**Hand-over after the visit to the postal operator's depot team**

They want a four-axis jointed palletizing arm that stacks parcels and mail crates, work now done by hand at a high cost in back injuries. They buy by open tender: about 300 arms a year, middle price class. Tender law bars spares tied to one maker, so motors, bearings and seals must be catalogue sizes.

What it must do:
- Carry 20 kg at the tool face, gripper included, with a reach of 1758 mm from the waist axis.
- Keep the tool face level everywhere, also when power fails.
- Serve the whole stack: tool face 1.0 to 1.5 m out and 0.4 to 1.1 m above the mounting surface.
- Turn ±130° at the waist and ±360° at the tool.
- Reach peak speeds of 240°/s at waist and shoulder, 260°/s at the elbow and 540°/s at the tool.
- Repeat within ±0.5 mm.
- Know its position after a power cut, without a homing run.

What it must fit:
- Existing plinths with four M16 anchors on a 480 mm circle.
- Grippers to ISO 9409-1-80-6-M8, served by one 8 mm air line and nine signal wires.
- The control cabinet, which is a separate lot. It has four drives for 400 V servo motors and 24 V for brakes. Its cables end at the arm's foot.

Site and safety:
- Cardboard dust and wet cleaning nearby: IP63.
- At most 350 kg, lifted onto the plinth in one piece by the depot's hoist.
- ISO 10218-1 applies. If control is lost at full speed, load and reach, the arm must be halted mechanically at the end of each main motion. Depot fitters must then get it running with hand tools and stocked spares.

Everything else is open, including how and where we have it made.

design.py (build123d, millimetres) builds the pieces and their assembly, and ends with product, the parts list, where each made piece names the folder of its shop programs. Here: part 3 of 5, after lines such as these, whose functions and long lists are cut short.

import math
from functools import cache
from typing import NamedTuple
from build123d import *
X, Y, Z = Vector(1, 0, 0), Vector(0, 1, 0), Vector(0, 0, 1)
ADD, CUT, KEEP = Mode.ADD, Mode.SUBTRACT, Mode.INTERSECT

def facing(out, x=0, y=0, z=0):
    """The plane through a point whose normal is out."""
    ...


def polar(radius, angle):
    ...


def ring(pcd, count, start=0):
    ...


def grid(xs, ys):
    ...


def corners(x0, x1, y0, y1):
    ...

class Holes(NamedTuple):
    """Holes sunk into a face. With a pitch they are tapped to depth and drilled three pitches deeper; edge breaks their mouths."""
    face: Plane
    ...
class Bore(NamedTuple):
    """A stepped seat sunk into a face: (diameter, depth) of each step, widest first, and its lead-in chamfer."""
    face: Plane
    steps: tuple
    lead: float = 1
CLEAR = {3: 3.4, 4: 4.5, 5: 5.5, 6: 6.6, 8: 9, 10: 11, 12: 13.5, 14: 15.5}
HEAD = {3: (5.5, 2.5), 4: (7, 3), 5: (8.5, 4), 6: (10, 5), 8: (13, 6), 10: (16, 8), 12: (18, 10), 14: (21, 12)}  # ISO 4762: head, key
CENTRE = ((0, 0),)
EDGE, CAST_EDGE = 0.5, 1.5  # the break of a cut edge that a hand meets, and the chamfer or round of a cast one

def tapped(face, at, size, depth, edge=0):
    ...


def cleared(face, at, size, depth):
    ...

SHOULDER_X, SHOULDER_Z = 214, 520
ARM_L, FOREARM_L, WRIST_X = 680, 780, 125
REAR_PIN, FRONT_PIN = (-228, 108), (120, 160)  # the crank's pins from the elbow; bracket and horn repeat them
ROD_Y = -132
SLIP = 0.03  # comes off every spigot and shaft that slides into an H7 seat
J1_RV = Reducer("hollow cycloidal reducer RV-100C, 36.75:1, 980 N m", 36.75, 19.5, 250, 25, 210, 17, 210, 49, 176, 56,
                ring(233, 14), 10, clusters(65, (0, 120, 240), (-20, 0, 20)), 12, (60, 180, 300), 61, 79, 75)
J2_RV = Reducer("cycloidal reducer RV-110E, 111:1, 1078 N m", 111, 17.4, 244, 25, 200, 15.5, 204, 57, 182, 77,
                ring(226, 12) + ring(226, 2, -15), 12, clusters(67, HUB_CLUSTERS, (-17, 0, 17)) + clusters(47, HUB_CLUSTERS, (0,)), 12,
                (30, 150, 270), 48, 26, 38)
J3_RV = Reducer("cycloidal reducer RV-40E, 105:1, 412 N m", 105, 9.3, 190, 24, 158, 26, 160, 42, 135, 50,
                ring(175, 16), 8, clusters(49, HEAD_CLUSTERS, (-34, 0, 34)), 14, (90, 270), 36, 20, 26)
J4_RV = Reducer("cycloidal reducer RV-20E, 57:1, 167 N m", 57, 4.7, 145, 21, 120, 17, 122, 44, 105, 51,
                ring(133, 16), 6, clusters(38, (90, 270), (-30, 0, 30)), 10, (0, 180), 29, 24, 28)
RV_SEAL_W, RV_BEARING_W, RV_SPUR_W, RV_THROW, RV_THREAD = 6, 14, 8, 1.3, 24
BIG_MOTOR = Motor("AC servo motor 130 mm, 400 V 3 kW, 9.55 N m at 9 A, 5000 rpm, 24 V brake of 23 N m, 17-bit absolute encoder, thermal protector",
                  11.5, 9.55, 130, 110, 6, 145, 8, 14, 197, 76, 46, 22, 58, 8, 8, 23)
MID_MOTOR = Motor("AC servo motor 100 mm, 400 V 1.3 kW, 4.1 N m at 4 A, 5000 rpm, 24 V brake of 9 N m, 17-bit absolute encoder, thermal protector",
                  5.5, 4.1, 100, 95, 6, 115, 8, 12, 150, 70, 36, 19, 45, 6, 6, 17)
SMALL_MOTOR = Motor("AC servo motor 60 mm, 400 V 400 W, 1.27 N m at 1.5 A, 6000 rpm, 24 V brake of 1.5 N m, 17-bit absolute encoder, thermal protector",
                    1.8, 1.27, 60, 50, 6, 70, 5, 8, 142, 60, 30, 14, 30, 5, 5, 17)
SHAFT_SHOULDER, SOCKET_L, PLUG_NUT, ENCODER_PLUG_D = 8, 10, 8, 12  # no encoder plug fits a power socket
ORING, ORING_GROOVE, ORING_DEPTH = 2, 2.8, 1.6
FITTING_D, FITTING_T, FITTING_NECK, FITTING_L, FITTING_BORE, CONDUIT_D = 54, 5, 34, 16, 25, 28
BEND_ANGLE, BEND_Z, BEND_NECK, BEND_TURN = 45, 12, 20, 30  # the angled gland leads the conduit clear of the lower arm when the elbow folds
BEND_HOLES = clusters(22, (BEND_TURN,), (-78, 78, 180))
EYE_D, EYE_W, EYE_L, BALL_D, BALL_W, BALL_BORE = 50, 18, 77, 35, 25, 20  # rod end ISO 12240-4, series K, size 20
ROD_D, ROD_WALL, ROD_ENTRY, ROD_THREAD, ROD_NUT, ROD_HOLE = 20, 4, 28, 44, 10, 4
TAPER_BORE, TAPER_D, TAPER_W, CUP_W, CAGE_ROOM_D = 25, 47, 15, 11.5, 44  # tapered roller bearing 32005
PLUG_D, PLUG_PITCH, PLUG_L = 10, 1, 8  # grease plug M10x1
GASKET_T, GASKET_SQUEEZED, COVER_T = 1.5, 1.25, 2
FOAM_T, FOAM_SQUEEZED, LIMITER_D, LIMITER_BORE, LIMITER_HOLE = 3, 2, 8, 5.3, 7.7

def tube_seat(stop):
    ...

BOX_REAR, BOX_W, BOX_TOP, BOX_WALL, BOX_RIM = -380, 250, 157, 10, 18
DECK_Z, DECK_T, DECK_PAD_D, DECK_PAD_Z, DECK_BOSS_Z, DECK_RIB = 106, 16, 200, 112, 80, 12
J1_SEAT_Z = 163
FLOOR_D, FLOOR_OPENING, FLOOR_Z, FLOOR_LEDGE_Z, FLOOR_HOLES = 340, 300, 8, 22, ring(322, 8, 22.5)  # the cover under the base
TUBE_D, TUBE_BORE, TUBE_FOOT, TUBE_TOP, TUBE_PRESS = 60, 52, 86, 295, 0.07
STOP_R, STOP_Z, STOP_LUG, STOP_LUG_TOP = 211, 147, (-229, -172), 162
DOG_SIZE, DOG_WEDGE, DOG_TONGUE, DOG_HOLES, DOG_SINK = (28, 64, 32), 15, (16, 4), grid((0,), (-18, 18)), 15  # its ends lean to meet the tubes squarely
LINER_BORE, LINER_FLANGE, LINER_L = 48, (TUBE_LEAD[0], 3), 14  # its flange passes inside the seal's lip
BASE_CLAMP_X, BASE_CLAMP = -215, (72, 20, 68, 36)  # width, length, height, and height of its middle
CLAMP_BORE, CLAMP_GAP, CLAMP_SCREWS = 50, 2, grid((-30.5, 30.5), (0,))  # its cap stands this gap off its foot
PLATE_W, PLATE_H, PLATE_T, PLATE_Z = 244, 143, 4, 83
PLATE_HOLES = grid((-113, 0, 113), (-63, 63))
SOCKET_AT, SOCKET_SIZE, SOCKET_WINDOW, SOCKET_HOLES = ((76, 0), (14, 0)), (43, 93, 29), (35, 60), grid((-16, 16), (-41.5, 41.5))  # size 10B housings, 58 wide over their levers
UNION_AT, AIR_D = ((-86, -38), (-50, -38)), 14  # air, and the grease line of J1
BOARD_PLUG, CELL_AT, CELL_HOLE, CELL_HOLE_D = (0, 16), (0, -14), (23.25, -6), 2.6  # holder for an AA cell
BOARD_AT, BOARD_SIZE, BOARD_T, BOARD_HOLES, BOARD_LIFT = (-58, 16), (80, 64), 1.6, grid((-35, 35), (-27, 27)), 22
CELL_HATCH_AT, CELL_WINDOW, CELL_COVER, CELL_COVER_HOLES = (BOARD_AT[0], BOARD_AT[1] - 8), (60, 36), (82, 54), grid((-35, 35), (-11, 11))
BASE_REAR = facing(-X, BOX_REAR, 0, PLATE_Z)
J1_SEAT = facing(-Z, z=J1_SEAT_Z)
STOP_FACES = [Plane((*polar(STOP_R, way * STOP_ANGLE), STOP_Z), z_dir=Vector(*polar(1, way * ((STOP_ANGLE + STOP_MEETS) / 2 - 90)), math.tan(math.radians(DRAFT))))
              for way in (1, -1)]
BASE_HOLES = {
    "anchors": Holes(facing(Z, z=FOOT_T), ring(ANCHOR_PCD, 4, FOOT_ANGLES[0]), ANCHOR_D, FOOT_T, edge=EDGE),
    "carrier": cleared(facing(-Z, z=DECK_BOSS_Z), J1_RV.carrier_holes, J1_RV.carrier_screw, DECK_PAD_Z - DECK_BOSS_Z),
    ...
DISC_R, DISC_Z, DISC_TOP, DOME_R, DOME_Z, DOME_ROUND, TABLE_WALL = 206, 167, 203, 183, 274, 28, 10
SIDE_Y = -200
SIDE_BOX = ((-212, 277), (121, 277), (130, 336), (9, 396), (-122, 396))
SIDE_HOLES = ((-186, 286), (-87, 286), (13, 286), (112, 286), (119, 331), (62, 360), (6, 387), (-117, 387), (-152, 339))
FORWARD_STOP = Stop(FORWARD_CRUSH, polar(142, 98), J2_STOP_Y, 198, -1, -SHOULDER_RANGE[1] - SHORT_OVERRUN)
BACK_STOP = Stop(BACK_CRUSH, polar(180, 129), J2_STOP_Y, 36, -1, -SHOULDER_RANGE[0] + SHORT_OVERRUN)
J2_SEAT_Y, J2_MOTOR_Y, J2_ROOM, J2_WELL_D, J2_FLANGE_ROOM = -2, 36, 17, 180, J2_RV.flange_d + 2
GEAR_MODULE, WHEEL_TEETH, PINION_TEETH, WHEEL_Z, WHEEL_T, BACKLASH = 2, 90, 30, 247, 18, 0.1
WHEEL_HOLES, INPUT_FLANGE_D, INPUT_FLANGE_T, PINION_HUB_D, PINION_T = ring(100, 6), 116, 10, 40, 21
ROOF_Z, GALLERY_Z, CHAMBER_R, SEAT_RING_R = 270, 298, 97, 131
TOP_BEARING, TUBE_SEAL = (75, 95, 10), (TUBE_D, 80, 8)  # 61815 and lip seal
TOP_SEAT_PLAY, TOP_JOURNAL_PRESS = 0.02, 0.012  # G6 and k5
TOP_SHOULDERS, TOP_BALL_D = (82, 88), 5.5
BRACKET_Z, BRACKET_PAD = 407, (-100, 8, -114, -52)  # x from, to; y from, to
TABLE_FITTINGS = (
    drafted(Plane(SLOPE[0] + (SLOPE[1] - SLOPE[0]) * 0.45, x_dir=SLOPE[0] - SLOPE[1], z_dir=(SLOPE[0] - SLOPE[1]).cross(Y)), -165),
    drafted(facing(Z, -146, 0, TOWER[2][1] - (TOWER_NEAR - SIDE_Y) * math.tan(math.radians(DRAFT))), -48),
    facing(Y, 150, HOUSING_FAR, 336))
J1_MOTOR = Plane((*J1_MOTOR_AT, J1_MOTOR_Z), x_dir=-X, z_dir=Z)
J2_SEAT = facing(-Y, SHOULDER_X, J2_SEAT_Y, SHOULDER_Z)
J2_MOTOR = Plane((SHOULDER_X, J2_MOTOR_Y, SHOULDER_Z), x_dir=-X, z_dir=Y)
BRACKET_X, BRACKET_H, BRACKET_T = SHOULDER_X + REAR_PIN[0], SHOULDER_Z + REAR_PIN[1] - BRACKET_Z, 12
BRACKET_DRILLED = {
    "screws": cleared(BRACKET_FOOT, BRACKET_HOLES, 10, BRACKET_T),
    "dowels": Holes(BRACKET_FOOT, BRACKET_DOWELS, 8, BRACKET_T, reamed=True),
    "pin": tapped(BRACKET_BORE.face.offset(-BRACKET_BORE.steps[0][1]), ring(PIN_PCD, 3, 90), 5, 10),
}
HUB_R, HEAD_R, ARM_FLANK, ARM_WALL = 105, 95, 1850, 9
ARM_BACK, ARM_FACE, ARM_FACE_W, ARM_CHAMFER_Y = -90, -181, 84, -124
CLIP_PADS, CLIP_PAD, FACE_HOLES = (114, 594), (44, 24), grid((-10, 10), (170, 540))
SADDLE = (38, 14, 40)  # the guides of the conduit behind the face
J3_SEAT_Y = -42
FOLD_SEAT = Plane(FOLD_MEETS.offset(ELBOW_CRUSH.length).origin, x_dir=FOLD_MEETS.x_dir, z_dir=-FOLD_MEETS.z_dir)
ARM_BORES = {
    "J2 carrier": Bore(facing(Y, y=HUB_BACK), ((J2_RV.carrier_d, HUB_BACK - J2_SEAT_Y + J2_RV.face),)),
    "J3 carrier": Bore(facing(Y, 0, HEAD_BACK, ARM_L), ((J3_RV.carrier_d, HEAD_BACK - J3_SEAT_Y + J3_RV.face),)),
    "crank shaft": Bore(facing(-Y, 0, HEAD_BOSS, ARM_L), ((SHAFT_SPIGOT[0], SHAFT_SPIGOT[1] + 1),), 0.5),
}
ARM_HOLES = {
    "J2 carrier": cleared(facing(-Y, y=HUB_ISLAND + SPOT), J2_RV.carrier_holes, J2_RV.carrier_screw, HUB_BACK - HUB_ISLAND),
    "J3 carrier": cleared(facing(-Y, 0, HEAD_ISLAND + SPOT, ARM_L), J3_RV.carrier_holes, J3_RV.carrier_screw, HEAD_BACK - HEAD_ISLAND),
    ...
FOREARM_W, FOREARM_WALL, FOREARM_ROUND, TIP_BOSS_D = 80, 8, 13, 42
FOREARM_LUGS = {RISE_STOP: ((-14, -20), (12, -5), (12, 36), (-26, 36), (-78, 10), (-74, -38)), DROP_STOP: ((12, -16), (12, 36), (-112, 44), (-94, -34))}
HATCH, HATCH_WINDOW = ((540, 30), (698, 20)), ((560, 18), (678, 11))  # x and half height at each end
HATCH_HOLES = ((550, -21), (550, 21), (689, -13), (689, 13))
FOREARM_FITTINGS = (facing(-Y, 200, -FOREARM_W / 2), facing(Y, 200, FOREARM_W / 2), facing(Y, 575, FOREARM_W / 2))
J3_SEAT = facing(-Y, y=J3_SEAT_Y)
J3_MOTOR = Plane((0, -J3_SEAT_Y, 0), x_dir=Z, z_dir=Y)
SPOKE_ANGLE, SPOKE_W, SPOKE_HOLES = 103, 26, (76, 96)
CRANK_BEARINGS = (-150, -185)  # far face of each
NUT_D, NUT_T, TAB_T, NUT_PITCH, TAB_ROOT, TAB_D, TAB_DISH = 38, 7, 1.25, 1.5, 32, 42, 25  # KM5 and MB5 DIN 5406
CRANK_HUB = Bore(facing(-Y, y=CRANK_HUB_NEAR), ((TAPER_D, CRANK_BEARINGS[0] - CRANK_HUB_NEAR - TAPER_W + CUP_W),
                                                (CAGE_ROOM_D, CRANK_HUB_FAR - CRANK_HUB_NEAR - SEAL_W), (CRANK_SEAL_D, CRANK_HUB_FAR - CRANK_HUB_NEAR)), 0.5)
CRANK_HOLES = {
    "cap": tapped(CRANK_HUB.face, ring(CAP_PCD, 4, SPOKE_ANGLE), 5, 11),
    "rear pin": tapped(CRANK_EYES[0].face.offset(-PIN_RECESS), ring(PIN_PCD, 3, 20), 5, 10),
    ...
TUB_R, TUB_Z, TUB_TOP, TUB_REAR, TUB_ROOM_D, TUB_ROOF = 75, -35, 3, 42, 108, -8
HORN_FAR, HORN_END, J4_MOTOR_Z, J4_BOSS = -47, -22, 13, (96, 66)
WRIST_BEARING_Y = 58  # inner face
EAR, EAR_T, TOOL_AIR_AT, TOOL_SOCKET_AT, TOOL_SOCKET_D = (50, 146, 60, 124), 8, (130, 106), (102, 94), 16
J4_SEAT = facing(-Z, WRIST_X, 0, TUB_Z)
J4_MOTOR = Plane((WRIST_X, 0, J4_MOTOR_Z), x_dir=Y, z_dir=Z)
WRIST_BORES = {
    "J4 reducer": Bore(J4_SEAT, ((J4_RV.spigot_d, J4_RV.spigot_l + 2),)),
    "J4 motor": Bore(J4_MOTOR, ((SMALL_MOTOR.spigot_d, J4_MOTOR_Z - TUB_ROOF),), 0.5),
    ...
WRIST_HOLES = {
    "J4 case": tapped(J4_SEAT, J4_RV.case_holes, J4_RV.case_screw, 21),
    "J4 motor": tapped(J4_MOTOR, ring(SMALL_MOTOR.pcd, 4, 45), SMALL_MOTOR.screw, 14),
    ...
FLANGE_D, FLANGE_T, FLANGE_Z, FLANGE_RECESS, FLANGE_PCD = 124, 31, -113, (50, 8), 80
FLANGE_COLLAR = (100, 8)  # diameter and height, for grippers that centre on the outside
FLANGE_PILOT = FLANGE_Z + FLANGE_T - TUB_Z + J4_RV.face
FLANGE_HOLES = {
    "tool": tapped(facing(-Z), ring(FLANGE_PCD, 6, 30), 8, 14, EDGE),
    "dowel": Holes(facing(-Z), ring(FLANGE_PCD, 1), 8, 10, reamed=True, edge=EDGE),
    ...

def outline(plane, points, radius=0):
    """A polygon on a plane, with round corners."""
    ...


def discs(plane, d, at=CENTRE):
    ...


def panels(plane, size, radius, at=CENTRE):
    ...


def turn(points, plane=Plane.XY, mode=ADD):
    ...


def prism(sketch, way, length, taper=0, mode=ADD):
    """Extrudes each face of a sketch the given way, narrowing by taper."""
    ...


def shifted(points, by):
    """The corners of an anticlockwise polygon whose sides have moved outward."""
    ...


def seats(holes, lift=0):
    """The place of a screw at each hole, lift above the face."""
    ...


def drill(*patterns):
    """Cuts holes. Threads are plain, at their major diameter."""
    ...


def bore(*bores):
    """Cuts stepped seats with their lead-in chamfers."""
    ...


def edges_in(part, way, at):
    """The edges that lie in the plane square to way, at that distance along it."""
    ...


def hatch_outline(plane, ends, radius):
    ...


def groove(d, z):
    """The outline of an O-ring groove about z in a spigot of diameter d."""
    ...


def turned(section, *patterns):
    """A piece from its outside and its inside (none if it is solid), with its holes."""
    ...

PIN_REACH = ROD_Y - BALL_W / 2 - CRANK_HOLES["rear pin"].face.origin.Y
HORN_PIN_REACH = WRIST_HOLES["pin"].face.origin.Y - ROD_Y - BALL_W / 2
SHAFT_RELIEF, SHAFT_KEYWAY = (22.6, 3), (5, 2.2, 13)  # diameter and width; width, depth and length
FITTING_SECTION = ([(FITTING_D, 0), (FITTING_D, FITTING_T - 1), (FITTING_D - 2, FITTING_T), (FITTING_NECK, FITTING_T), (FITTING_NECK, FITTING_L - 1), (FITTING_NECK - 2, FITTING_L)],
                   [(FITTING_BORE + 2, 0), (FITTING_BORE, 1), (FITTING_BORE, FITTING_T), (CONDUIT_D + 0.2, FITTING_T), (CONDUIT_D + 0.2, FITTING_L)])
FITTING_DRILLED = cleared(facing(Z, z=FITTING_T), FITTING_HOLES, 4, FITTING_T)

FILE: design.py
FLANGE_SECTION = ([(FLANGE_COLLAR[0] - 1, 0), (FLANGE_COLLAR[0] - SLIP, 0.5), (FLANGE_COLLAR[0] - SLIP, FLANGE_COLLAR[1]), (FLANGE_D - 2, FLANGE_COLLAR[1]),
                   (FLANGE_D, FLANGE_COLLAR[1] + 1), (FLANGE_D, FLANGE_T - 0.5), (FLANGE_D - 1, FLANGE_T)],
                  [(FLANGE_RECESS[0] + 1, 0), (FLANGE_RECESS[0], 0.5), FLANGE_RECESS, (0, FLANGE_RECESS[1]), (0, FLANGE_T - FLANGE_PILOT),
                   (J4_RV.carrier_d, FLANGE_T - FLANGE_PILOT), (J4_RV.carrier_d, FLANGE_T - 0.5), (J4_RV.carrier_d + 1, FLANGE_T)])


def make_tool_flange():
    return turned(FLANGE_SECTION, *FLANGE_HOLES.values())


# ================================================================ J1 gears
def gear_outline(teeth):
    """Involute teeth of 20 degrees, the first one on +x."""
    pitch_r, pressure = GEAR_MODULE * teeth / 2, math.radians(20)
    base_r, root_r, tip_r = pitch_r * math.cos(pressure), pitch_r - 1.25 * GEAR_MODULE, pitch_r + GEAR_MODULE

    def half_angle(r):
        roll = math.acos(min(base_r / r, 1))
        return math.degrees((math.pi * GEAR_MODULE / 2 - BACKLASH) / (2 * pitch_r) + math.tan(pressure) - pressure - math.tan(roll) + roll)

    radii = (root_r, pitch_r - 0.1 * GEAR_MODULE, tip_r)
    with BuildSketch() as gear:
        with BuildLine():
            for k in range(teeth):
                middle = 360 * k / teeth
                rise, fall = ([polar(r, middle + way * half_angle(r)) for r in radii] for way in (-1, 1))
                ThreePointArc(*rise)
                Line(rise[2], fall[2])
                ThreePointArc(*fall)
                Line(fall[0], polar(root_r, middle + 360 / teeth - half_angle(root_r)))
        make_face()
    return gear.sketch


WHEEL_BORE, PINION_L = 80, BIG_MOTOR.shaft_l - SHAFT_SHOULDER + 1
KEYWAY_TOP = BIG_MOTOR.shaft_d / 2 + 3.3  # DIN 6885, 8 x 7
WHEEL_DRILLED = cleared(facing(Z, z=WHEEL_T), WHEEL_HOLES, 6, WHEEL_T + 1)


def make_centre_gear():
    with BuildPart() as gear:
        extrude(gear_outline(WHEEL_TEETH), WHEEL_T, dir=Z)
        bore(Bore(facing(-Z), ((WHEEL_BORE, WHEEL_T),)))
        drill(WHEEL_DRILLED)
    return gear.part


def make_motor_pinion():
    with BuildPart() as gear:
        extrude(gear_outline(PINION_TEETH), PINION_T, dir=Z)
        turn([(0, PINION_T), (PINION_HUB_D, PINION_T), (PINION_HUB_D, PINION_L - 1), (PINION_HUB_D - 2, PINION_L), (0, PINION_L)])
        bore(Bore(facing(Z, z=PINION_L), ((BIG_MOTOR.shaft_d, PINION_L),), 0.5))
        prism(outline(Plane.XY, corners(0, KEYWAY_TOP, -BIG_MOTOR.key_w / 2, BIG_MOTOR.key_w / 2)), Z, PINION_L, mode=CUT)
    return gear.part


# ================================================================ rods, stops and covers
def rod_length(centres):
    return centres - 2 * (EYE_L - ROD_ENTRY)


def tie_rod(centres):
    """Along x, threaded at both ends, with a cross hole to turn it by."""
    with BuildPart() as rod:
        length = rod_length(centres)
        turn([(ROD_D - 2 * ROD_WALL, 0), (ROD_D - 2, 0), (ROD_D, 1), (ROD_D, length - 1), (ROD_D - 2, length), (ROD_D - 2 * ROD_WALL, length)], facing(X))
        extrude(discs(facing(Z, length / 2), ROD_HOLE), ROD_D, both=True, mode=CUT)
    return rod.part


def make_rear_rod():
    return tie_rod(ARM_L)


def make_upper_rod():
    return tie_rod(FOREARM_L)


DOG_DRILLED = {"heads": Holes(facing(Z, z=DOG_SIZE[2]), DOG_HOLES, 17.5, DOG_SINK, flat=True),
               "screws": cleared(facing(Z, z=DOG_SIZE[2] - DOG_SINK), DOG_HOLES, 10, DOG_SIZE[2] - DOG_SINK)}


def dog_plan():
    x, y = DOG_SIZE[0] / 2, DOG_SIZE[1] / 2
    wedge = x * math.tan(math.radians(DOG_WEDGE))
    return (-x, wedge - y), (x, -y - wedge), (x, y + wedge), (-x, y - wedge)


def make_stop_dog():
    """z = 0 is its seat; the tongue lies in a slot of the turntable and takes the blow off the screws."""
    with BuildPart() as dog:
        prism(outline(Plane.XY, dog_plan()), Z, DOG_SIZE[2])
        with BuildSketch():
            Rectangle(DOG_SIZE[0], DOG_TONGUE[0] - 2 * SLIP)
        extrude(amount=-DOG_TONGUE[1])
        drill(*DOG_DRILLED.values())
    return dog.part

def side_cover_blank(gasket=False):
    with BuildSketch() as blank:
        add(outline(Plane.XY, SIDE_BOX, 8))
        if gasket:
            add(outline(Plane.XY, shifted(SIDE_BOX, -18), 8), mode=CUT)
        add(discs(Plane.XY, LIMITER_HOLE if gasket else CLEAR[5], SIDE_HOLES), mode=CUT)
    return blank.sketch


def hatch_blank(gasket=False):
    with BuildSketch() as blank:
        add(hatch_outline(Plane.XY, HATCH, 5))
        if gasket:
            add(hatch_outline(Plane.XY, HATCH_WINDOW, 6), mode=CUT)
        add(discs(Plane.XY, LIMITER_HOLE if gasket else CLEAR[4], HATCH_HOLES), mode=CUT)
    return blank.sketch


def floor_blank(gasket=False):
    with BuildSketch() as blank:
        Circle(FLOOR_D / 2)
        if gasket:
            Circle(FLOOR_OPENING / 2 + 1, mode=CUT)
        add(discs(Plane.XY, LIMITER_HOLE if gasket else CLEAR[5], FLOOR_HOLES), mode=CUT)
    return blank.sketch


PLATE_FRONT, STANDOFF_D = facing(Z, z=PLATE_T), 4.2
STANDOFF_AT = tuple((BOARD_AT[0] + x, BOARD_AT[1] + y) for x, y in BOARD_HOLES)
PLATE_DRILLED = {"sockets": tapped(PLATE_FRONT, tuple((x + u, y + v) for x, y in SOCKET_AT for u, v in SOCKET_HOLES), 4, PLATE_T),
                 "cell cover": tapped(PLATE_FRONT, tuple((CELL_HATCH_AT[0] + x, CELL_HATCH_AT[1] + y) for x, y in CELL_COVER_HOLES), 4, PLATE_T),
                 "unions": Holes(PLATE_FRONT, UNION_AT, AIR_D, PLATE_T, 1),
                 "standoffs": Holes(PLATE_FRONT, STANDOFF_AT, STANDOFF_D, PLATE_T, reamed=True)}


def plate_blank(gasket=False):
    with BuildSketch() as blank:
        RectangleRounded(PLATE_W, PLATE_H, 6)
        if gasket:
            RectangleRounded(PLATE_W - 2 * BOX_RIM, PLATE_H - 2 * BOX_RIM, 10, mode=CUT)
        else:
            add(panels(Plane.XY, SOCKET_WINDOW, 3, SOCKET_AT), mode=CUT)
            add(panels(Plane.XY, CELL_WINDOW, 5, (CELL_HATCH_AT,)), mode=CUT)
        add(discs(Plane.XY, CLEAR[5], PLATE_HOLES), mode=CUT)
    return blank.sketch


def cell_cover_blank(gasket=False):
    """The cell is changed through this hatch; the board behind it screens the back of the power socket."""
    with BuildSketch() as blank:
        RectangleRounded(*CELL_COVER, 6)
        if gasket:
            RectangleRounded(*CELL_WINDOW, 5, mode=CUT)
        add(discs(Plane.XY, CLEAR[4], CELL_COVER_HOLES), mode=CUT)
    return blank.sketch


def sheet(blank, thickness, *patterns):
    with BuildPart() as piece:
        extrude(blank, thickness, dir=Z)
        if patterns:
            drill(*patterns)
    return piece.part


def make_side_cover():
    with BuildPart() as cover:
        extrude(side_cover_blank(), COVER_T, dir=Z)
        chamfer(cover.faces().sort_by(Axis.Z)[-1].outer_wire().edges(), EDGE)
    return cover.part


def make_side_gasket():
    return sheet(side_cover_blank(gasket=True), FOAM_T)


def make_forearm_cover():
    return sheet(hatch_blank(), COVER_T)


def make_forearm_gasket():
    return sheet(hatch_blank(gasket=True), FOAM_T)


def make_floor_cover():
    return sheet(floor_blank(), COVER_T)


def make_floor_gasket():
    return sheet(floor_blank(gasket=True), FOAM_T)


def make_connector_plate():
    return sheet(plate_blank(), PLATE_T, *PLATE_DRILLED.values())


def make_plate_gasket():
    return sheet(plate_blank(gasket=True), GASKET_T)


def make_cell_cover():
    return sheet(cell_cover_blank(), COVER_T)


def make_cell_gasket():
    return sheet(cell_cover_blank(gasket=True), GASKET_T)


BOARD_HOLE_D, BOARD_CORNER = 3.2, 2


def make_battery_board():
    with BuildPart() as board:
        with BuildSketch():
            RectangleRounded(*BOARD_SIZE, BOARD_CORNER)
            with Locations(*BOARD_HOLES):
                Circle(BOARD_HOLE_D / 2, mode=CUT)
            with Locations(*(Vector(CELL_AT) + Vector(CELL_HOLE) * way for way in (1, -1))):
                Circle(CELL_HOLE_D / 2, mode=CUT)
        extrude(amount=BOARD_T)
    return board.part


# ================================================================ bought: reducers
# Lobes, pins, teeth and needles are left out, and discs and crankshafts ride with the carrier without their orbit
def annulus(bore_d, outer_d, z0, z1):
    return turned(([(outer_d, z0), (outer_d, z1)], [(bore_d, z0), (bore_d, z1)]))


def lip_seal(shaft_d, outer_d, width, z=0):
    """Open toward -z; its lip is drawn a little into the shaft."""
    side = (outer_d - shaft_d) / 3
    with BuildPart() as seal:
        turn([(outer_d, z), (outer_d, z + width), (shaft_d + 0.6, z + width), (shaft_d - 0.25 * width, z + 1.2), (shaft_d + 0.6, z + 0.5), (shaft_d + side, z + 0.5),
              (shaft_d + side, z + width - 2), (outer_d - side, z + width - 2), (outer_d - side, z)])
    return seal.part


def ball_bearing(bore_d, outer_d, z, width):
    """Both rings and the row of balls between them, as one."""
    side, pitch_d = (outer_d - bore_d) / 4, (outer_d + bore_d) / 2
    with BuildPart() as bearing:
        add(annulus(bore_d, outer_d, z, z + width))
        add(annulus(bore_d + side, outer_d - side, z, z + width), mode=CUT)
        with Locations((0, 0, z + width / 2)):
            Torus(pitch_d / 2, min(0.62 * side, 0.45 * width))
    return bearing.part


def top_bearing_ring(bore_d, outer_d, ball_d, mode):
    with BuildPart() as part:
        add(annulus(bore_d, outer_d, 0, TOP_BEARING[2]))
        with Locations((0, 0, TOP_BEARING[2] / 2)):
            Torus(sum(TOP_BEARING[:2]) / 4, ball_d / 2, mode=mode)
    return part.part


def make_top_inner_ring():
    return top_bearing_ring(TOP_BEARING[0], TOP_SHOULDERS[0], TOP_BALL_D + 2 * SLIP, CUT)


def make_top_outer_ring():
    """With the row of balls, which holds it to the inner ring."""
    return top_bearing_ring(TOP_SHOULDERS[1], TOP_BEARING[1], TOP_BALL_D, ADD)


def rv_sizes(rv):
    """Bearing seat and journal, the span of the two discs, and the crankshafts' and posts' diameters."""
    seat = rv.carrier_d + 2
    return (seat, seat - 2 * round(0.085 * rv.carrier_d), RV_BEARING_W - rv.spigot_l, rv.body_l - RV_SEAL_W - RV_BEARING_W,
            round(0.1 * rv.carrier_d), round(0.2 * rv.carrier_d))


def rv_cranks(rv):
    return tuple(polar(rv.crank_r, angle) for angle in rv.cranks)


def rv_posts(rv):
    return tuple(polar(rv.crank_r + 2, angle + 180 / len(rv.cranks)) for angle in rv.cranks)


def rv_spur_z(rv):
    """The spur gears lie in the output face, but behind the hollow reducer."""
    return -rv.spigot_l - RV_SPUR_W - 1 if rv is J1_RV else rv.face - RV_SPUR_W - 3


def rv_case_holes(rv):
    return cleared(facing(Z, z=rv.flange_t), rv.case_holes, rv.case_screw, rv.flange_t)


def rv_carrier_holes(rv):
    return tapped(facing(Z, z=rv.face), rv.carrier_holes, rv.carrier_screw, RV_THREAD)


@cache
def make_reducer_case(rv):
    """The case with its pin ring."""
    seat, _, low, high, _, _ = rv_sizes(rv)
    pilot, seal_d = rv.spigot_d - SLIP, (rv.body_d + rv.carrier_d) / 2 + 2
    spigot = [(pilot - 2, -rv.spigot_l), (pilot, 1 - rv.spigot_l), *groove(pilot, -rv.spigot_l / 2), (pilot, 0)]
    flange = [(rv.flange_d, 0), (rv.flange_d, rv.flange_t - 1), (rv.flange_d - 2, rv.flange_t), (rv.body_d, rv.flange_t)]
    inside = [(seat, -rv.spigot_l), (seat, low), (seat - 8, low), (seat - 8, high), (seat, high), (seat, rv.body_l - RV_SEAL_W), (seal_d, rv.body_l - RV_SEAL_W), (seal_d, rv.body_l)]
    return turned((spigot + flange + [(rv.body_d, rv.body_l - 1), (rv.body_d - 2, rv.body_l)], inside), rv_case_holes(rv))


@cache
def make_reducer_carrier(rv):
    """Output flange, posts and hold flange."""
    _, journal, low, high, crank_d, post_d = rv_sizes(rv)
    output, step = rv.carrier_d - SLIP, rv.body_l - RV_SEAL_W
    with BuildPart() as carrier:
        turn([(0, high), (journal - 0.06, high), (journal - 0.06, step), (journal + 6, step), (journal + 6, step + 0.5), (output, step + 0.5),
              (output, rv.face - 1), (output - 2, rv.face), (0, rv.face)])
        prism(discs(facing(Z, z=low), post_d, rv_posts(rv)), Z, high - low)
        prism(discs(facing(Z, z=low), journal - 0.06), -Z, RV_BEARING_W)
        extrude(discs(Plane.XY, rv.centre_d + 0.1), 2 * rv.face, both=True, mode=CUT)
        extrude(discs(Plane.XY, crank_d, rv_cranks(rv)), 2 * rv.face, both=True, mode=CUT)
        prism(discs(facing(Z, z=rv_spur_z(rv) - 1), 2 * rv.crank_r - rv.sun_d + 2, rv_cranks(rv)), Z, RV_SPUR_W + (2 if rv is J1_RV else 4), mode=CUT)
        if rv is J1_RV:
            bore(Bore(facing(-Z, z=-rv.spigot_l), ((TOP_BEARING[1], TOP_BEARING[2]), (TOP_BEARING[1] - 8, RV_BEARING_W)), 0.5))
        drill(rv_carrier_holes(rv))
    return carrier.part


def rv_disc_t(rv):
    _, _, low, high, _, _ = rv_sizes(rv)
    return (high - low - 2) / 2


@cache
def make_cycloid_disc(rv, way):
    """One of the two discs, thrown to +x or -x."""
    seat, _, low, _, crank_d, post_d = rv_sizes(rv)
    with BuildPart() as disc:
        with BuildSketch(facing(Z, way * RV_THROW, 0, low + 1 + (way > 0) * rv_disc_t(rv))):
            Circle((seat - 8) / 2 - RV_THROW - 0.2)
            Circle(rv.centre_d / 2 + RV_THROW + 0.5, mode=CUT)
            with Locations(*rv_cranks(rv)):
                Circle(crank_d / 2 + 3, mode=CUT)
            with Locations(*rv_posts(rv)):
                Circle(post_d / 2 + RV_THROW + 0.5, mode=CUT)
        extrude(amount=rv_disc_t(rv))
    return disc.part


@cache
def make_crankshaft(rv):
    """With its two eccentrics and its spur gear."""
    _, _, low, high, crank_d, _ = rv_sizes(rv)
    spur_z, t = rv_spur_z(rv), rv_disc_t(rv)
    with BuildPart() as shaft:
        start = min(spur_z, -rv.spigot_l)
        prism(discs(facing(Z, z=start), crank_d), Z, max(spur_z, high + RV_BEARING_W) - start)
        for way in (-1, 1):
            prism(discs(facing(Z, way * RV_THROW, 0, low + 1 + (way > 0) * t), crank_d + 6), Z, t)
        prism(discs(facing(Z, z=spur_z), 2 * rv.crank_r - rv.sun_d - 0.4), Z, RV_SPUR_W)
    return shaft.part


@cache
def make_main_bearing(rv):
    seat, journal = rv_sizes(rv)[:2]
    return ball_bearing(journal, seat, 0, RV_BEARING_W)


@cache
def make_reducer_seal(rv):
    return lip_seal(rv.carrier_d, (rv.body_d + rv.carrier_d) / 2 + 2, RV_SEAL_W - 1, rv.body_l - RV_SEAL_W + 1)


INPUT_SCREW = {J2_RV: 40, J3_RV: 90, J4_RV: 70}  # length of the screw that draws the input gear onto the motor's shaft
MOTOR_GAP = {J2_RV: J2_MOTOR_Y - J2_SEAT_Y, J3_RV: -2 * J3_SEAT_Y, J4_RV: J4_MOTOR_Z - TUB_Z}


def input_screw_z(rv, motor):
    return 2 * motor.end_screw - motor.shaft_l - INPUT_SCREW[rv]


@cache
def make_input_gear(rv, motor):
    """In the motor's coordinates: a keyed sleeve, a stem and the sun gear."""
    sun, sleeve, stem = -MOTOR_GAP[rv] - rv_spur_z(rv), motor.shaft_d + 11, min(rv.sun_d - 3, 20)
    head, seat = HEAD[motor.end_screw][0] + 1, input_screw_z(rv, motor)
    with BuildPart() as gear:
        turn([(sleeve, -SHAFT_SHOULDER - 1), (sleeve, -motor.shaft_l - 4), (stem, -motor.shaft_l - 8), (stem, sun), (rv.sun_d, sun), (rv.sun_d, sun - RV_SPUR_W),
              (head, sun - RV_SPUR_W), (head, seat), (CLEAR[motor.end_screw], seat), (CLEAR[motor.end_screw], -motor.shaft_l),
              (motor.shaft_d, -motor.shaft_l), (motor.shaft_d, -SHAFT_SHOULDER - 1)])
        keyway = corners(0, motor.shaft_d / 2 + 0.4 * motor.key_w, -motor.key_w / 2, motor.key_w / 2)
        prism(outline(Plane.XY, keyway), -Z, motor.shaft_l, mode=CUT)
    return gear.part


@cache
def make_input_bearing():
    """Carries the foot of the hollow sun gear, in the carrier of the J1 reducer."""
    return ball_bearing(*TOP_BEARING[:2], -J1_RV.spigot_l, TOP_BEARING[2])


HOLLOW_HOLES = tapped(facing(Z, z=WHEEL_Z), WHEEL_HOLES, 6, INPUT_FLANGE_T)


@cache
def make_hollow_input():
    """The J1 reducer's hollow sun gear, in the turntable's coordinates. Its shoulders lie between a bearing in the carrier and the top bearing."""
    sun, d, top, foot = J1_SEAT_Z - rv_spur_z(J1_RV), J1_RV.centre_d, ROOF_Z + TOP_BEARING[2], J1_SEAT_Z + J1_RV.spigot_l
    low, journal = foot - TOP_BEARING[2], TOP_BEARING[0] + TOP_JOURNAL_PRESS
    outside = [(d - 0.04, low), (d - 0.04, foot), (J1_RV.sun_d, foot), (J1_RV.sun_d, sun), (d, sun), (d, WHEEL_Z - INPUT_FLANGE_T),
               (INPUT_FLANGE_D, WHEEL_Z - INPUT_FLANGE_T), (INPUT_FLANGE_D, WHEEL_Z), (WHEEL_BORE - SLIP, WHEEL_Z), (WHEEL_BORE - SLIP, ROOF_Z),
               (journal, ROOF_Z), (journal, top - 1), (journal - 2, top)]
    return turned((outside, [(TUBE_D + 4, low), (TUBE_D + 4, top)]), HOLLOW_HOLES)


# ================================================================ bought
def motor_sizes(motor):
    """Journal, bearing width, stator and rotor diameters, and where the stator ends."""
    stator = round(0.82 * motor.frame)
    return motor.shaft_d + 3, round(0.11 * motor.frame), stator, round(0.56 * stator), round(0.62 * motor.body_l)


def motor_sockets(motor):
    """The ends of the power and the encoder socket."""
    return [facing(X, motor.frame / 2 + SOCKET_L, 0, z) for z in (round(0.82 * motor.body_l), motor.body_l + motor.cap_l / 2)]


def plug_sizes(motor):
    return motor.plug_d, ENCODER_PLUG_D


def motor_holes(motor):
    return cleared(facing(Z, z=motor.plate_t), ring(motor.pcd, 4, 45), motor.screw, motor.plate_t)


@cache
def make_motor_frame(motor):
    journal, bearing_w, stator, _, _ = motor_sizes(motor)
    pilot, relief, end = motor.spigot_d - SLIP, HEAD[motor.screw][0] / 2 + 3, motor.body_l + motor.cap_l
    with BuildPart() as frame:
        prism(panels(Plane.XY, (motor.frame, motor.frame), motor.frame / 16), Z, motor.body_l)
        prism(panels(facing(Z, z=motor.body_l), (motor.cap_w, motor.cap_w), motor.cap_w / 4), Z, motor.cap_l)
        chamfer(edges_in(frame, Z, end), 2)
        corner = motor.pcd / 2 / math.sqrt(2) - relief + motor.frame / 2
        prism(panels(facing(Z, z=motor.plate_t), (motor.frame, motor.frame), relief, grid((-corner, corner), (-corner, corner))), Z, end, mode=CUT)
        turn([(0, -motor.spigot_l), (pilot - 1, -motor.spigot_l), (pilot, 0.5 - motor.spigot_l), *groove(pilot, -motor.spigot_l / 2), (pilot, 0), (0, 0)])
        for socket, d in zip(motor_sockets(motor), plug_sizes(motor)):
            prism(discs(socket, d), -X, SOCKET_L + (motor.frame - motor.cap_w) / 2 + 1)
        room = min(stator, motor.cap_w - 10)
        turn([(0, -motor.spigot_l), (journal + 12, -motor.spigot_l), (journal + 12, 1), (2 * journal, 1), (2 * journal, bearing_w + 4), (stator, bearing_w + 4),
              (stator, motor.body_l - bearing_w - 4), (2 * journal, motor.body_l - bearing_w - 4), (2 * journal, motor.body_l - 3), (journal + 4, motor.body_l - 3),
              (journal + 4, motor.body_l), (room, motor.body_l), (room, end - 3), (0, end - 3)], mode=CUT)
        drill(motor_holes(motor))
    return frame.part


def shaft_end(motor):
    return tapped(facing(-Z, z=-motor.shaft_l), CENTRE, motor.end_screw, 2 * motor.end_screw + 3)


@cache
def make_motor_rotor(motor):
    """Keyed shaft, magnets, brake disc and code disc."""
    journal, bearing_w, stator, rotor, stator_end = motor_sizes(motor)
    shaft, run, disc, code = motor.shaft_d - 0.01, journal - 0.04, stator_end + 8, motor.body_l + 6
    with BuildPart() as part:
        turn([(0, -motor.shaft_l), (shaft - 1, -motor.shaft_l), (shaft, 0.5 - motor.shaft_l), (shaft, -SHAFT_SHOULDER), (run, -SHAFT_SHOULDER), (run, bearing_w + 1),
              (journal + 3, bearing_w + 1), (journal + 3, bearing_w + 16), (rotor, bearing_w + 16), (rotor, stator_end - 8), (journal + 3, stator_end - 8), (journal + 3, disc),
              (0.7 * stator, disc), (0.7 * stator, disc + 3), (journal + 3, disc + 3), (journal + 3, motor.body_l - bearing_w - 3), (run, motor.body_l - bearing_w - 3),
              (run, motor.body_l - 1), (9, motor.body_l - 1), (9, code), (28, code), (28, code + 1), (0, code + 1)])
        with BuildSketch(facing(X, motor.shaft_d / 2 - 3, 0, -(motor.shaft_l + SHAFT_SHOULDER) / 2)):
            SlotOverall(motor.shaft_l - SHAFT_SHOULDER - 6, motor.key_w - 0.02, rotation=90)
        extrude(amount=3 + 0.37 * motor.key_w)
        drill(shaft_end(motor))
    return part.part


@cache
def make_motor_stator(motor):
    """The stack with its end windings."""
    _, bearing_w, stator, rotor, end = motor_sizes(motor)
    start = bearing_w + 8
    return turned(([(stator - 8, start), (stator - 8, start + 8), (stator, start + 8), (stator, end - 8), (stator - 8, end - 8), (stator - 8, end)],
                   [(rotor + 7, start), (rotor + 7, start + 8), (rotor + 1, start + 8), (rotor + 1, end - 8), (rotor + 7, end - 8), (rotor + 7, end)]))


@cache
def make_motor_brake(motor):
    """Magnet body, armature and pressure plate round the rotor's disc."""
    journal, bearing_w, stator, _, end = motor_sizes(motor)
    hub, disc, top = journal + 6, end + 8, motor.body_l - bearing_w - 4
    return turned(([(stator - 4, disc - 4), (stator - 4, top)],
                   [(hub, disc - 4), (hub, disc - 0.2), (0.7 * stator + 2, disc - 0.2), (0.7 * stator + 2, disc + 3.2), (hub, disc + 3.2), (hub, top)]))


@cache
def make_motor_encoder(motor):
    """The housing round the code disc, with its board on top."""
    z = motor.body_l
    with BuildPart() as encoder:
        turn([(32, z), (40, z), (40, z + 11), (44, z + 11), (44, z + 12.6), (0, z + 12.6), (0, z + 10), (32, z + 10)])
        prism(panels(facing(Z, z=z + 12.6), (9, 9), 0.5, ((-7, -6), (7, -6))), Z, 1.5)
        prism(panels(facing(Z, z=z + 12.6), (16, 5), 0.5, ((0, 11),)), Z, 5)
    return encoder.part


@cache
def make_motor_bearing(motor):
    journal, width = motor_sizes(motor)[:2]
    return ball_bearing(journal, 2 * journal, 0, width)


@cache
def make_motor_seal(motor):
    journal = motor_sizes(motor)[0]
    return lip_seal(journal, journal + 12, motor.spigot_l - 0.5, -motor.spigot_l)


def plug_outlet(d):
    return Vector(1.4 * d, 0, d / 2)


@cache
def make_motor_plug(d):
    """A keyed angle plug: z = 0 is the socket's end, and the cable leaves along +x."""
    with BuildPart() as plug:
        turn([(d, -PLUG_NUT), (d + 5, -PLUG_NUT), (d + 5, 0), (d + 2, 0), (d + 2, d - 1), (d - 2, d + 1), (0, d + 1), (0, 0), (d, 0)])
        prism(discs(facing(X, *plug_outlet(d)), d - 1), -X, plug_outlet(d).X)
    return plug.part


# ================================================================ bought: bearings, seals, connectors, screws
def make_bearing_cone():
    """Tapered roller bearing 32005: inner ring and rollers, the large end at z = 0."""
    return turned(([(38, 0), (38, 2), (42.8, 2.5), (38, TAPER_W - 2), (33, TAPER_W - 1.5), (33, TAPER_W)], [(TAPER_BORE, 0), (TAPER_BORE, TAPER_W)]))


def make_bearing_cup():
    return turned(([(TAPER_D, TAPER_W - CUP_W), (TAPER_D, TAPER_W)], [(42.4, TAPER_W - CUP_W), (38.06, TAPER_W - 2), (37.2, TAPER_W)]))


def make_lock_nut():
    with BuildPart() as nut:
        add(turned(([(NUT_D, 0), (NUT_D, NUT_T - 1.8), (TAB_ROOT, NUT_T)], [(TAPER_BORE, 0), (TAPER_BORE, NUT_T)])))
        with BuildSketch():
            with PolarLocations(NUT_D / 2, 4):
                Rectangle(4, 5)
        extrude(amount=NUT_T, mode=CUT)
    return nut.part


def make_tab_washer():
    """Its outer tabs are dished toward the nut."""
    rise = (TAB_D - TAB_ROOT - 0.6) / 2 * math.tan(math.radians(TAB_DISH))
    with BuildPart() as washer:
        turn([(0, 0), (TAB_ROOT + 0.6, 0), (TAB_D, rise), (TAB_D - 1, rise + 0.9 * TAB_T), (TAB_ROOT, TAB_T), (0, TAB_T)])
        with BuildSketch():
            Circle(TAB_ROOT / 2 - 0.1)
            with PolarLocations(NUT_D / 2, 13):
                Rectangle(TAB_D - TAB_ROOT, 4.5)
            Circle(TAPER_BORE / 2 + 0.05, mode=CUT)
            with Locations((0, TAPER_BORE / 2)):
                Rectangle(SHAFT_KEYWAY[0] - 0.3, 3.6)
        extrude(amount=NUT_T, both=True, mode=KEEP)
    return washer.part


def make_rod_end():
    """The eye about z, the shank along +x, with its grease nipple."""
    with BuildPart() as eye:
        with BuildSketch():
            with BuildLine():
                ThreePointArc(polar(EYE_D / 2, 68), (-EYE_D / 2, 0), polar(EYE_D / 2, -68))
                Polyline(polar(EYE_D / 2, -68), (33, -13.5), (33, 13.5), polar(EYE_D / 2, 68))
            make_face()
        extrude(amount=EYE_W / 2, both=True)
        chamfer(edges_in(eye, Z, EYE_W / 2) + edges_in(eye, Z, -EYE_W / 2), 1.2)
        turn([(0, 22), (EYE_W - 1, 22), (27.5, 31), (27.5, EYE_L - 11), (34, EYE_L - 9), (34, EYE_L), (ROD_D, EYE_L), (ROD_D, EYE_L - ROD_ENTRY - 9), (0, EYE_L - ROD_ENTRY - 12)], facing(X))
        for way in (1, -1):
            prism(panels(facing(Z * way, EYE_L, 0, 15 * way), (EYE_D, EYE_D), 1), Z * way, 5, mode=CUT)
        turn([(0, 11), (7, 11), (7, 16), (4, 17), (5.5, 19), (3, 21), (0, 21)], facing(-Y, 36))
        Sphere(BALL_D / 2 + 0.03, mode=CUT)
    return eye.part


def make_rod_ball():
    with BuildPart() as ball:
        Sphere(BALL_D / 2)
        Box(BALL_D, BALL_D, BALL_W, mode=KEEP)
        Cylinder(BALL_BORE / 2, BALL_D, mode=CUT)
    return ball.part


def hexagon(plane, across):
    with BuildSketch(plane) as sketch:
        RegularPolygon(across / 2, 6, major_radius=False)
    return sketch.sketch


def make_thin_nut(d, height):
    """ISO 4035."""
    across, edge = 1.5 * d, 0.19 * height
    with BuildPart() as nut:
        extrude(hexagon(Plane.XY, across), height)
        turn([(d, 0), (across, 0), (1.17 * across, edge), (1.17 * across, height - edge), (across, height), (d, height)], mode=KEEP)
    return nut.part


@cache
def make_cap_screw(d, length):
    """ISO 4762."""
    head, key = HEAD[d]
    with BuildPart() as screw:
        turn([(0, -length), (d - 1, -length), (d, 0.5 - length), (d, 0), (head, 0), (head, 0.9 * d), (head - 0.2 * d, d), (0, d)])
        extrude(hexagon(facing(Z, z=d), key), -0.55 * d, mode=CUT)
    return screw.part


@cache
def make_button_screw(d, length):
    """ISO 7380."""
    with BuildPart() as screw:
        turn([(0, -length), (d - 1, -length), (d, 0.5 - length), (d, 0), (1.9 * d, 0), (1.9 * d, 0.08 * d), (1.7 * d, 0.23 * d), (1.3 * d, 0.42 * d), (0.8 * d, 0.55 * d), (0, 0.55 * d)])
        extrude(hexagon(facing(Z, z=0.55 * d), 0.6 * d), -0.35 * d, mode=CUT)
    return screw.part


def make_set_screw(d, length):
    with BuildPart() as screw:
        turn([(0, -length), (d - 1.2, -length), (d, 0.6 - length), (d, 0), (0, 0)])
        extrude(hexagon(Plane.XY, d / 2), -0.4 * d, mode=CUT)
    return screw.part


def make_grease_plug():
    with BuildPart() as plug:
        turn([(0, -PLUG_L), (PLUG_D - 1, -PLUG_L), (PLUG_D, 0.5 - PLUG_L), (PLUG_D, 0), (14, 0), (14, 2.5), (13, 3), (0, 3)])
        extrude(hexagon(facing(Z, z=3), 5), -5, mode=CUT)
    return plug.part


def make_dowel(d, length):
    return turned(([(0.8 * d, 0), (d, 0.1 * d), (d, length - 0.1 * d), (0.8 * d, length)], []))


def oring_bore(spigot_d):
    return round(spigot_d - 2 * ORING_DEPTH, 1)


@cache
def make_oring(spigot_d):
    with BuildPart() as oring:
        Torus((oring_bore(spigot_d) + ORING) / 2, ORING / 2)
    return oring.part


def make_conduit_fitting():
    return turned(FITTING_SECTION, FITTING_DRILLED)


BEND_OUT = Plane((0, 0, BEND_Z), z_dir=(*polar(polar(1, BEND_ANGLE)[1], BEND_TURN), polar(1, BEND_ANGLE)[0]))
BEND_DRILLED = cleared(facing(Z, z=FITTING_T), BEND_HOLES, 4, FITTING_T)
BEND_GRIP = FITTING_L - FITTING_T


def make_conduit_bend():
    """The same gland with its neck at an angle."""
    with BuildPart() as bend:
        turn([(0, 0), *FITTING_SECTION[0][:3], (0, FITTING_T)])
        prism(discs(BEND_OUT, FITTING_NECK - 1), BEND_OUT.z_dir, BEND_NECK)
        with Locations(BEND_OUT.origin):
            Sphere(FITTING_NECK / 2)
            Sphere(FITTING_BORE / 2 + 0.5, mode=CUT)
        split(bisect_by=Plane.XY)
        prism(discs(facing(Z, z=BEND_Z), FITTING_BORE), -Z, BEND_Z + 1, mode=CUT)
        turn([(0, 0), (FITTING_BORE, 0), (FITTING_BORE, BEND_NECK - BEND_GRIP), (CONDUIT_D + 0.2, BEND_NECK - BEND_GRIP), (CONDUIT_D + 0.2, BEND_NECK + 1), (0, BEND_NECK + 1)], BEND_OUT, CUT)
        drill(BEND_DRILLED)
    return bend.part


def make_tube_liner():
    """A bushing with a round mouth, which keeps the harness off the end of the cable tube."""
    flange_d, flange_t = LINER_FLANGE
    with BuildPart() as liner:
        turn([(LINER_BORE, flange_t), (flange_d, flange_t), (flange_d, 0), (TUBE_BORE + 0.06, 0), (TUBE_BORE + 0.06, 1 - LINER_L), (TUBE_BORE - 1, -LINER_L), (LINER_BORE, -LINER_L)])
        fillet(edges_in(liner, Z, flange_t).sort_by(SortBy.RADIUS)[0], flange_t)
    return liner.part


SADDLE_HOLES, CONDUIT_LIFT = tapped(facing(-Z), grid((-10, 10), (0,)), 3, 8), 22


def make_conduit_saddle():
    with BuildPart() as saddle:
        width, length, height = SADDLE
        prism(outline(facing(-Y, y=length / 2), corners(-width / 2, width / 2, 0, height), 5), -Y, length)
        extrude(discs(facing(Y, z=CONDUIT_LIFT), CONDUIT_D + 0.2), length, both=True, mode=CUT)
        drill(SADDLE_HOLES)
    return saddle.part


def make_toothed_washer():
    with BuildPart() as washer:
        with BuildSketch():
            Circle(4)
            with PolarLocations(4, 11):
                Rectangle(2, 1.4)
            Circle(2.65, mode=CUT)
        extrude(amount=LOCK_T)
    return washer.part


SOCKET_FLANGE, SOCKET_INSERT = 4, 20


POWER_PINS = {4: grid((-9, 0, 9), (-20, -4)), 1.6: grid((-9, -3, 3, 9), (-14, 2)), 2.5: grid((-9, -3, 3, 9), (13, 20))}  # 40 A, 10 A and 16 A
SIGNAL_PINS = {1.6: grid([4.5 * (k - 2.5) for k in range(6)], [7 * (k - 3) for k in range(7)])}


def make_base_socket(pins):
    """A size 10B bulkhead housing with its keyed insert."""
    width, length, height = SOCKET_SIZE
    with BuildPart() as socket:
        prism(panels(Plane.XY, (width, length), 4), Z, SOCKET_FLANGE)
        prism(panels(Plane.XY, (width - 1, length - 21), 5), Z, height)
        prism(panels(Plane.XY, (SOCKET_WINDOW[0] - 1, SOCKET_WINDOW[1] - 1), 3), -Z, SOCKET_INSERT)
        prism(panels(facing(Z, z=height), SOCKET_WINDOW, 3), -Z, 14, mode=CUT)
        for d, at in pins.items():
            prism(discs(facing(Z, z=height - 14), d, at), Z, 10)
        prism(panels(facing(Z, z=height - 14), (3, 10), 1, ((SOCKET_WINDOW[0] / 2, 15),)), Z, 12)
        drill(cleared(facing(Z, z=SOCKET_FLANGE), SOCKET_HOLES, 4, SOCKET_FLANGE))
    return socket.part


def make_socket_gasket():
    with BuildSketch() as blank:
        RectangleRounded(*SOCKET_SIZE[:2], 4)
        RectangleRounded(*SOCKET_WINDOW, 3, mode=CUT)
        add(discs(Plane.XY, CLEAR[4], SOCKET_HOLES), mode=CUT)
    return sheet(blank.sketch, GASKET_T)


UNION_IN, UNION_OUT, UNION_NUT, TOOL_SOCKET_L, LOCK_T, ELBOW_REACH = 20, 12, 7, 16, 0.6, 20


def make_union():
    """A push-in bulkhead union for 8 mm tube."""
    with BuildPart() as union:
        turn([(0, -UNION_IN), (AIR_D, -UNION_IN), (AIR_D, UNION_OUT - 3), (11, UNION_OUT - 3), (11, UNION_OUT), (0, UNION_OUT)])
        extrude(hexagon(Plane.XY, 17), 5)
        extrude(discs(Plane.XY, 8), UNION_IN, both=True, mode=CUT)
    return union.part


def make_union_seal():
    return annulus(AIR_D, AIR_D + 4, -GASKET_T, 0)


def make_blanking_plug():
    """Closes a union; z = 0 is the union's end."""
    return turned(([(7, -15), (8.05, -14), (8.05, 0), (11, 0), (11, 7), (10, 8)], []))


def make_grease_elbow():
    """A push-in swivel elbow for 8 mm tube, which leaves along +x."""
    outlet = facing(X, ELBOW_REACH, 0, ELBOW_REACH)
    with BuildPart() as elbow:
        turn([(0, -PLUG_L), (PLUG_D, -PLUG_L), (PLUG_D, 0), (13, 0), (13, ELBOW_REACH + 7), (0, ELBOW_REACH + 7)])
        extrude(hexagon(Plane.XY, 14), 6)
        prism(discs(outlet, 12), -X, ELBOW_REACH)
        prism(discs(facing(Z, z=ELBOW_REACH), 6), -Z, ELBOW_REACH + PLUG_L, mode=CUT)
        prism(discs(outlet, 8), -X, ELBOW_REACH, mode=CUT)
    return elbow.part


STANDOFF_THREAD = tapped(facing(Z, z=BOARD_LIFT), CENTRE, 3, 7)


def make_standoff():
    foot = STANDOFF_D + 0.1
    return turned(([(foot, 0), (foot, PLATE_T - 1), (STANDOFF_D, PLATE_T - 0.5), (STANDOFF_D, BOARD_LIFT)], []), STANDOFF_THREAD)


def make_tool_socket():
    """A keyed 12-pole M12 panel socket; its lead is potted into the back."""
    with BuildPart() as socket:
        turn([(0, -EAR_T - 4), (TOOL_SOCKET_D, -EAR_T - 4), (TOOL_SOCKET_D, 4), (12, 4), (12, TOOL_SOCKET_L), (10, TOOL_SOCKET_L), (10, 8), (0, 8)])
        extrude(hexagon(Plane.XY, 19), 4)
        prism(discs(facing(Z, z=8), 2, ((5, 0),)), Z, 6)
    return socket.part


def make_earth_lug():
    with BuildPart() as lug:
        with BuildSketch():
            Circle(5)
            with Locations((8, 0)):
                Rectangle(12, 5)
            Circle(2.65, mode=CUT)
        extrude(amount=1)
        prism(discs(facing(X, 14, 0, 2.5), 5), -X, 7)
    return lug.part


# ================================================================ where everything stands
ARM = Pos(SHOULDER_X, 0, SHOULDER_Z)
ELBOW = ARM * Pos(0, 0, ARM_L)
WRIST = ELBOW * Pos(FOREARM_L, 0, 0)
FLANGE = WRIST * Pos(WRIST_X, 0, FLANGE_Z)
BRACKET = Pos(BRACKET_X, 0, BRACKET_Z)
FLIP = Rot(180, 0, 0)

REDUCERS = {"J1": (J1_RV, J1_SEAT.location), "J2": (J2_RV, J2_SEAT.location), "J3": (J3_RV, ELBOW * J3_SEAT.location), "J4": (J4_RV, WRIST * J4_SEAT.location)}
MOTORS = {"J1": (BIG_MOTOR, J1_MOTOR.location), "J2": (BIG_MOTOR, J2_MOTOR.location),
          "J3": (MID_MOTOR, ELBOW * J3_MOTOR.location), "J4": (SMALL_MOTOR, WRIST * J4_MOTOR.location)}
PLUG_TURNS = {"J1": (0, -45), "J2": (180, 180), "J3": (0, 0), "J4": (-90, -45)}
WHEEL = Rot(0, 0, 180 / WHEEL_TEETH)
PINION = J1_MOTOR.location * Pos(0, 0, -SHAFT_SHOULDER - PINION_L)
CRANK_SHAFT = ARM * ARM_BORES["crank shaft"].face.location
SIDE_COVER = facing(-Y, y=SIDE_Y - FOAM_SQUEEZED).location
FOREARM_COVER = ELBOW * facing(-Y, y=-FOREARM_W / 2 - FOAM_SQUEEZED).location

PLATE = BASE_REAR.offset(GASKET_SQUEEZED).location
FLOOR_COVER = BASE_HOLES["floor"].face.offset(FOAM_SQUEEZED).location
SADDLES = [ARM * facing(Y, 0, ARM_FACE + ARM_WALL, z).location for _, z in FACE_HOLES[:2]]
UNDER_COVER, ON_FOAM = Pos(0, 0, -GASKET_T), Pos(0, 0, -FOAM_T)
LIMITERS = {name: [cover * Pos(x, y, -FOAM_SQUEEZED) for x, y in holes]
            for name, cover, holes in (("Side gasket", SIDE_COVER, SIDE_HOLES), ("Forearm gasket", FOREARM_COVER, HATCH_HOLES), ("Floor gasket", FLOOR_COVER, FLOOR_HOLES))}
SOCKETS = [PLATE * Pos(*at, PLATE_T + GASKET_SQUEEZED) for at in SOCKET_AT]
BOARD = PLATE * Pos(*BOARD_AT, PLATE_T - BOARD_LIFT - BOARD_T)
CELL_HATCH = PLATE * Pos(*CELL_HATCH_AT, PLATE_T + GASKET_SQUEEZED)
EARTH = seats(BASE_HOLES["earth"])[0] * Rot(0, 0, 180)
LINERS = [Pos(0, 0, DECK_BOSS_Z) * FLIP, Pos(0, 0, TUBE_TOP)]
CLAMPS = [link * holes.face.location * Pos(0, 0, -wall) * FLIP for link, holes, wall in ((Pos(), BASE_HOLES["clamp"], BOX_WALL), (WRIST, WRIST_HOLES["clamp"], EAR_T))]
STAR = CLAMPS[0] * facing(Y, z=BASE_CLAMP[3]).location
CLAMP_CAP_HOLES = cleared(facing(Z, z=BASE_CLAMP[2]), CLAMP_SCREWS, 4, BASE_CLAMP[2] - BASE_CLAMP[3])
CLAMP_FOOT_HOLES = tapped(facing(Z, z=BASE_CLAMP[3] - CLAMP_GAP / 2), CLAMP_SCREWS, 4, 11)
ELBOW_TUBE = ARM * FOLD_SEAT.location
WAIST_TUBES = [face.location for face in STOP_FACES]
SHOULDER_TUBES = [ARM * tube_seat(stop).location for stop in (FORWARD_STOP, BACK_STOP)]
LEVEL_TUBES = [ELBOW * tube_seat(stop).location for stop in FOREARM_LUGS]
GREASE_ELBOW = seats(BASE_HOLES["drain"])[0] * Rot(0, 0, 180)
FITTINGS = [face.location for face in TABLE_FITTINGS] + [ELBOW * face.location for face in FOREARM_FITTINGS]
CRANK_CAP = ELBOW * CRANK_HUB.face.location * Rot(0, 0, SPOKE_ANGLE)
WRIST_CAPS = [WRIST * WRIST_BORES[lug].face.location for lug in ("near lug", "far lug")]
TAPER_BEARINGS = [ELBOW * facing(-Y, y=CRANK_BEARINGS[0]).location, ELBOW * facing(Y, y=CRANK_BEARINGS[1] - TAPER_W).location,
                  *(WRIST * facing(Y * way, y=way * WRIST_BEARING_Y).location for way in (-1, 1))]
DOG = facing(-Z, STOP_R, 0, DISC_Z).location
UNIONS = [*(PLATE * place for place in seats(PLATE_DRILLED["unions"], GASKET_SQUEEZED)), WRIST * seats(WRIST_HOLES["air"], -EAR_T - GASKET_SQUEEZED)[0] * FLIP]
UNION_NUTS = [place * Pos(0, 0, -wall - GASKET_SQUEEZED) * FLIP for place, wall in zip(UNIONS, (PLATE_T, PLATE_T, EAR_T))]
SHIMS = [place * Pos(0, 0, TAPER_W) for place in TAPER_BEARINGS[1:]]
TOOL_SOCKET = WRIST * seats(WRIST_HOLES["socket"], -EAR_T)[0] * FLIP


def pin_place(link, holes):
    x, y = holes.at[0]
    return link * holes.face.location * Rot(0, 0, math.degrees(math.atan2(y, x))) * FLIP


PINS = [(pin_place(BRACKET, BRACKET_DRILLED["pin"]), PIN_REACH), (pin_place(ELBOW, CRANK_HOLES["rear pin"]), PIN_REACH),
        (pin_place(ELBOW, CRANK_HOLES["front pin"]), PIN_REACH), (pin_place(WRIST, WRIST_HOLES["pin"]), HORN_PIN_REACH)]
EYES = [Plane(link.position + (x, ROD_Y, z), x_dir=shank, z_dir=Y * way).location
        for link, (x, z), shank, way in ((ARM, REAR_PIN, Z, -1), (ELBOW, REAR_PIN, -Z, 1), (ELBOW, FRONT_PIN, X, -1), (WRIST, FRONT_PIN, -X, 1))]
WASHERS = [place * Pos(0, 0, reach + BALL_W) for place, reach in PINS] + [PINION * FLIP]


def plug_places(axis):
    motor, place = MOTORS[axis]
    return [place * socket.location * Rot(0, 0, angle) for socket, angle in zip(motor_sockets(motor), PLUG_TURNS[axis])]


def in_motors(axes, make):
    motor = MOTORS[axes[0]][0]
    return [MOTORS[axis][1] * make(motor) for axis in axes]


def motor_bearings(axes):
    motor = MOTORS[axes[0]][0]
    return [MOTORS[axis][1] * Pos(0, 0, z) * make_motor_bearing(motor) for axis in axes for z in (1, motor.body_l - motor_sizes(motor)[1] - 3)]


def motor_orings(axes):
    motor = MOTORS[axes[0]][0]
    return [MOTORS[axis][1] * Pos(0, 0, -motor.spigot_l / 2) * make_oring(motor.spigot_d) for axis in axes]


def motor_plugs(axes):
    return [plug_places(axis)[0] * make_motor_plug(MOTORS[axis][0].plug_d) for axis in axes]


def in_reducer(axis, make, *more):
    rv, place = REDUCERS[axis]
    return place * make(rv, *more)


def crankshafts(axis):
    rv, place = REDUCERS[axis]
    return [place * Pos(x, y) * make_crankshaft(rv) for x, y in rv_cranks(rv)]


def main_bearings(axis):
    rv, place = REDUCERS[axis]
    return [place * Pos(0, 0, z) * make_main_bearing(rv) for z in (-rv.spigot_l, rv_sizes(rv)[3])]


def reducer_oring(axis):
    rv, place = REDUCERS[axis]
    return place * Pos(0, 0, -rv.spigot_l / 2) * make_oring(rv.spigot_d)


def input_gear(axis):
    motor, place = MOTORS[axis]
    return place * make_input_gear(REDUCERS[axis][0], motor)


class Screws(NamedTuple):
    d: int
    length: int
    places: list
    finish: str = "blackened steel"
    standard: str = "ISO4762"


def on(places, holes, lift=0):
    return [place * seat for place in places for seat in seats(holes, lift)]


def case_screws(axis, length, finish="blackened steel"):
    rv, place = REDUCERS[axis]
    return Screws(rv.case_screw, length, on([place], rv_case_holes(rv)), finish)


def motor_screws(axis, length):
    motor, place = MOTORS[axis]
    return Screws(motor.screw, length, on([place], motor_holes(motor)))


def input_screw(axis):
    (motor, place), rv = MOTORS[axis], REDUCERS[axis][0]
    return Screws(motor.end_screw, INPUT_SCREW[rv], [place * Pos(0, 0, input_screw_z(rv, motor)) * FLIP])


ORANGE, BLACK = "#f58a14 paint", "black paint"
# Cap screws are class 12.9 and button heads 10.9; all but the earth screw go in with thread locker, and so does the set screw.
# The reducers' output faces are bedded in liquid sealant round the screws; the film is not drawn
SCREWS = {
    "J1 case screw": case_screws("J1", 45),
    "J2 case screw": case_screws("J2", 45, ORANGE),
    "J3 case screw": case_screws("J3", 50, ORANGE),
    "J4 case screw": case_screws("J4", 40, ORANGE),
    "J1 carrier screw": Screws(J1_RV.carrier_screw, 45, seats(BASE_HOLES["carrier"])),
    "J2 carrier screw": Screws(J2_RV.carrier_screw, 50, on([ARM], ARM_HOLES["J2 carrier"]), ORANGE),
    "J3 carrier screw": Screws(J3_RV.carrier_screw, 45, on([ARM], ARM_HOLES["J3 carrier"]), ORANGE),
    "J4 carrier screw": Screws(J4_RV.carrier_screw, 30, on([FLANGE], FLANGE_HOLES["carrier"])),
    "J1 motor screw": motor_screws("J1", 30),
    "J2 motor screw": motor_screws("J2", 25),
    "J3 motor screw": motor_screws("J3", 25),
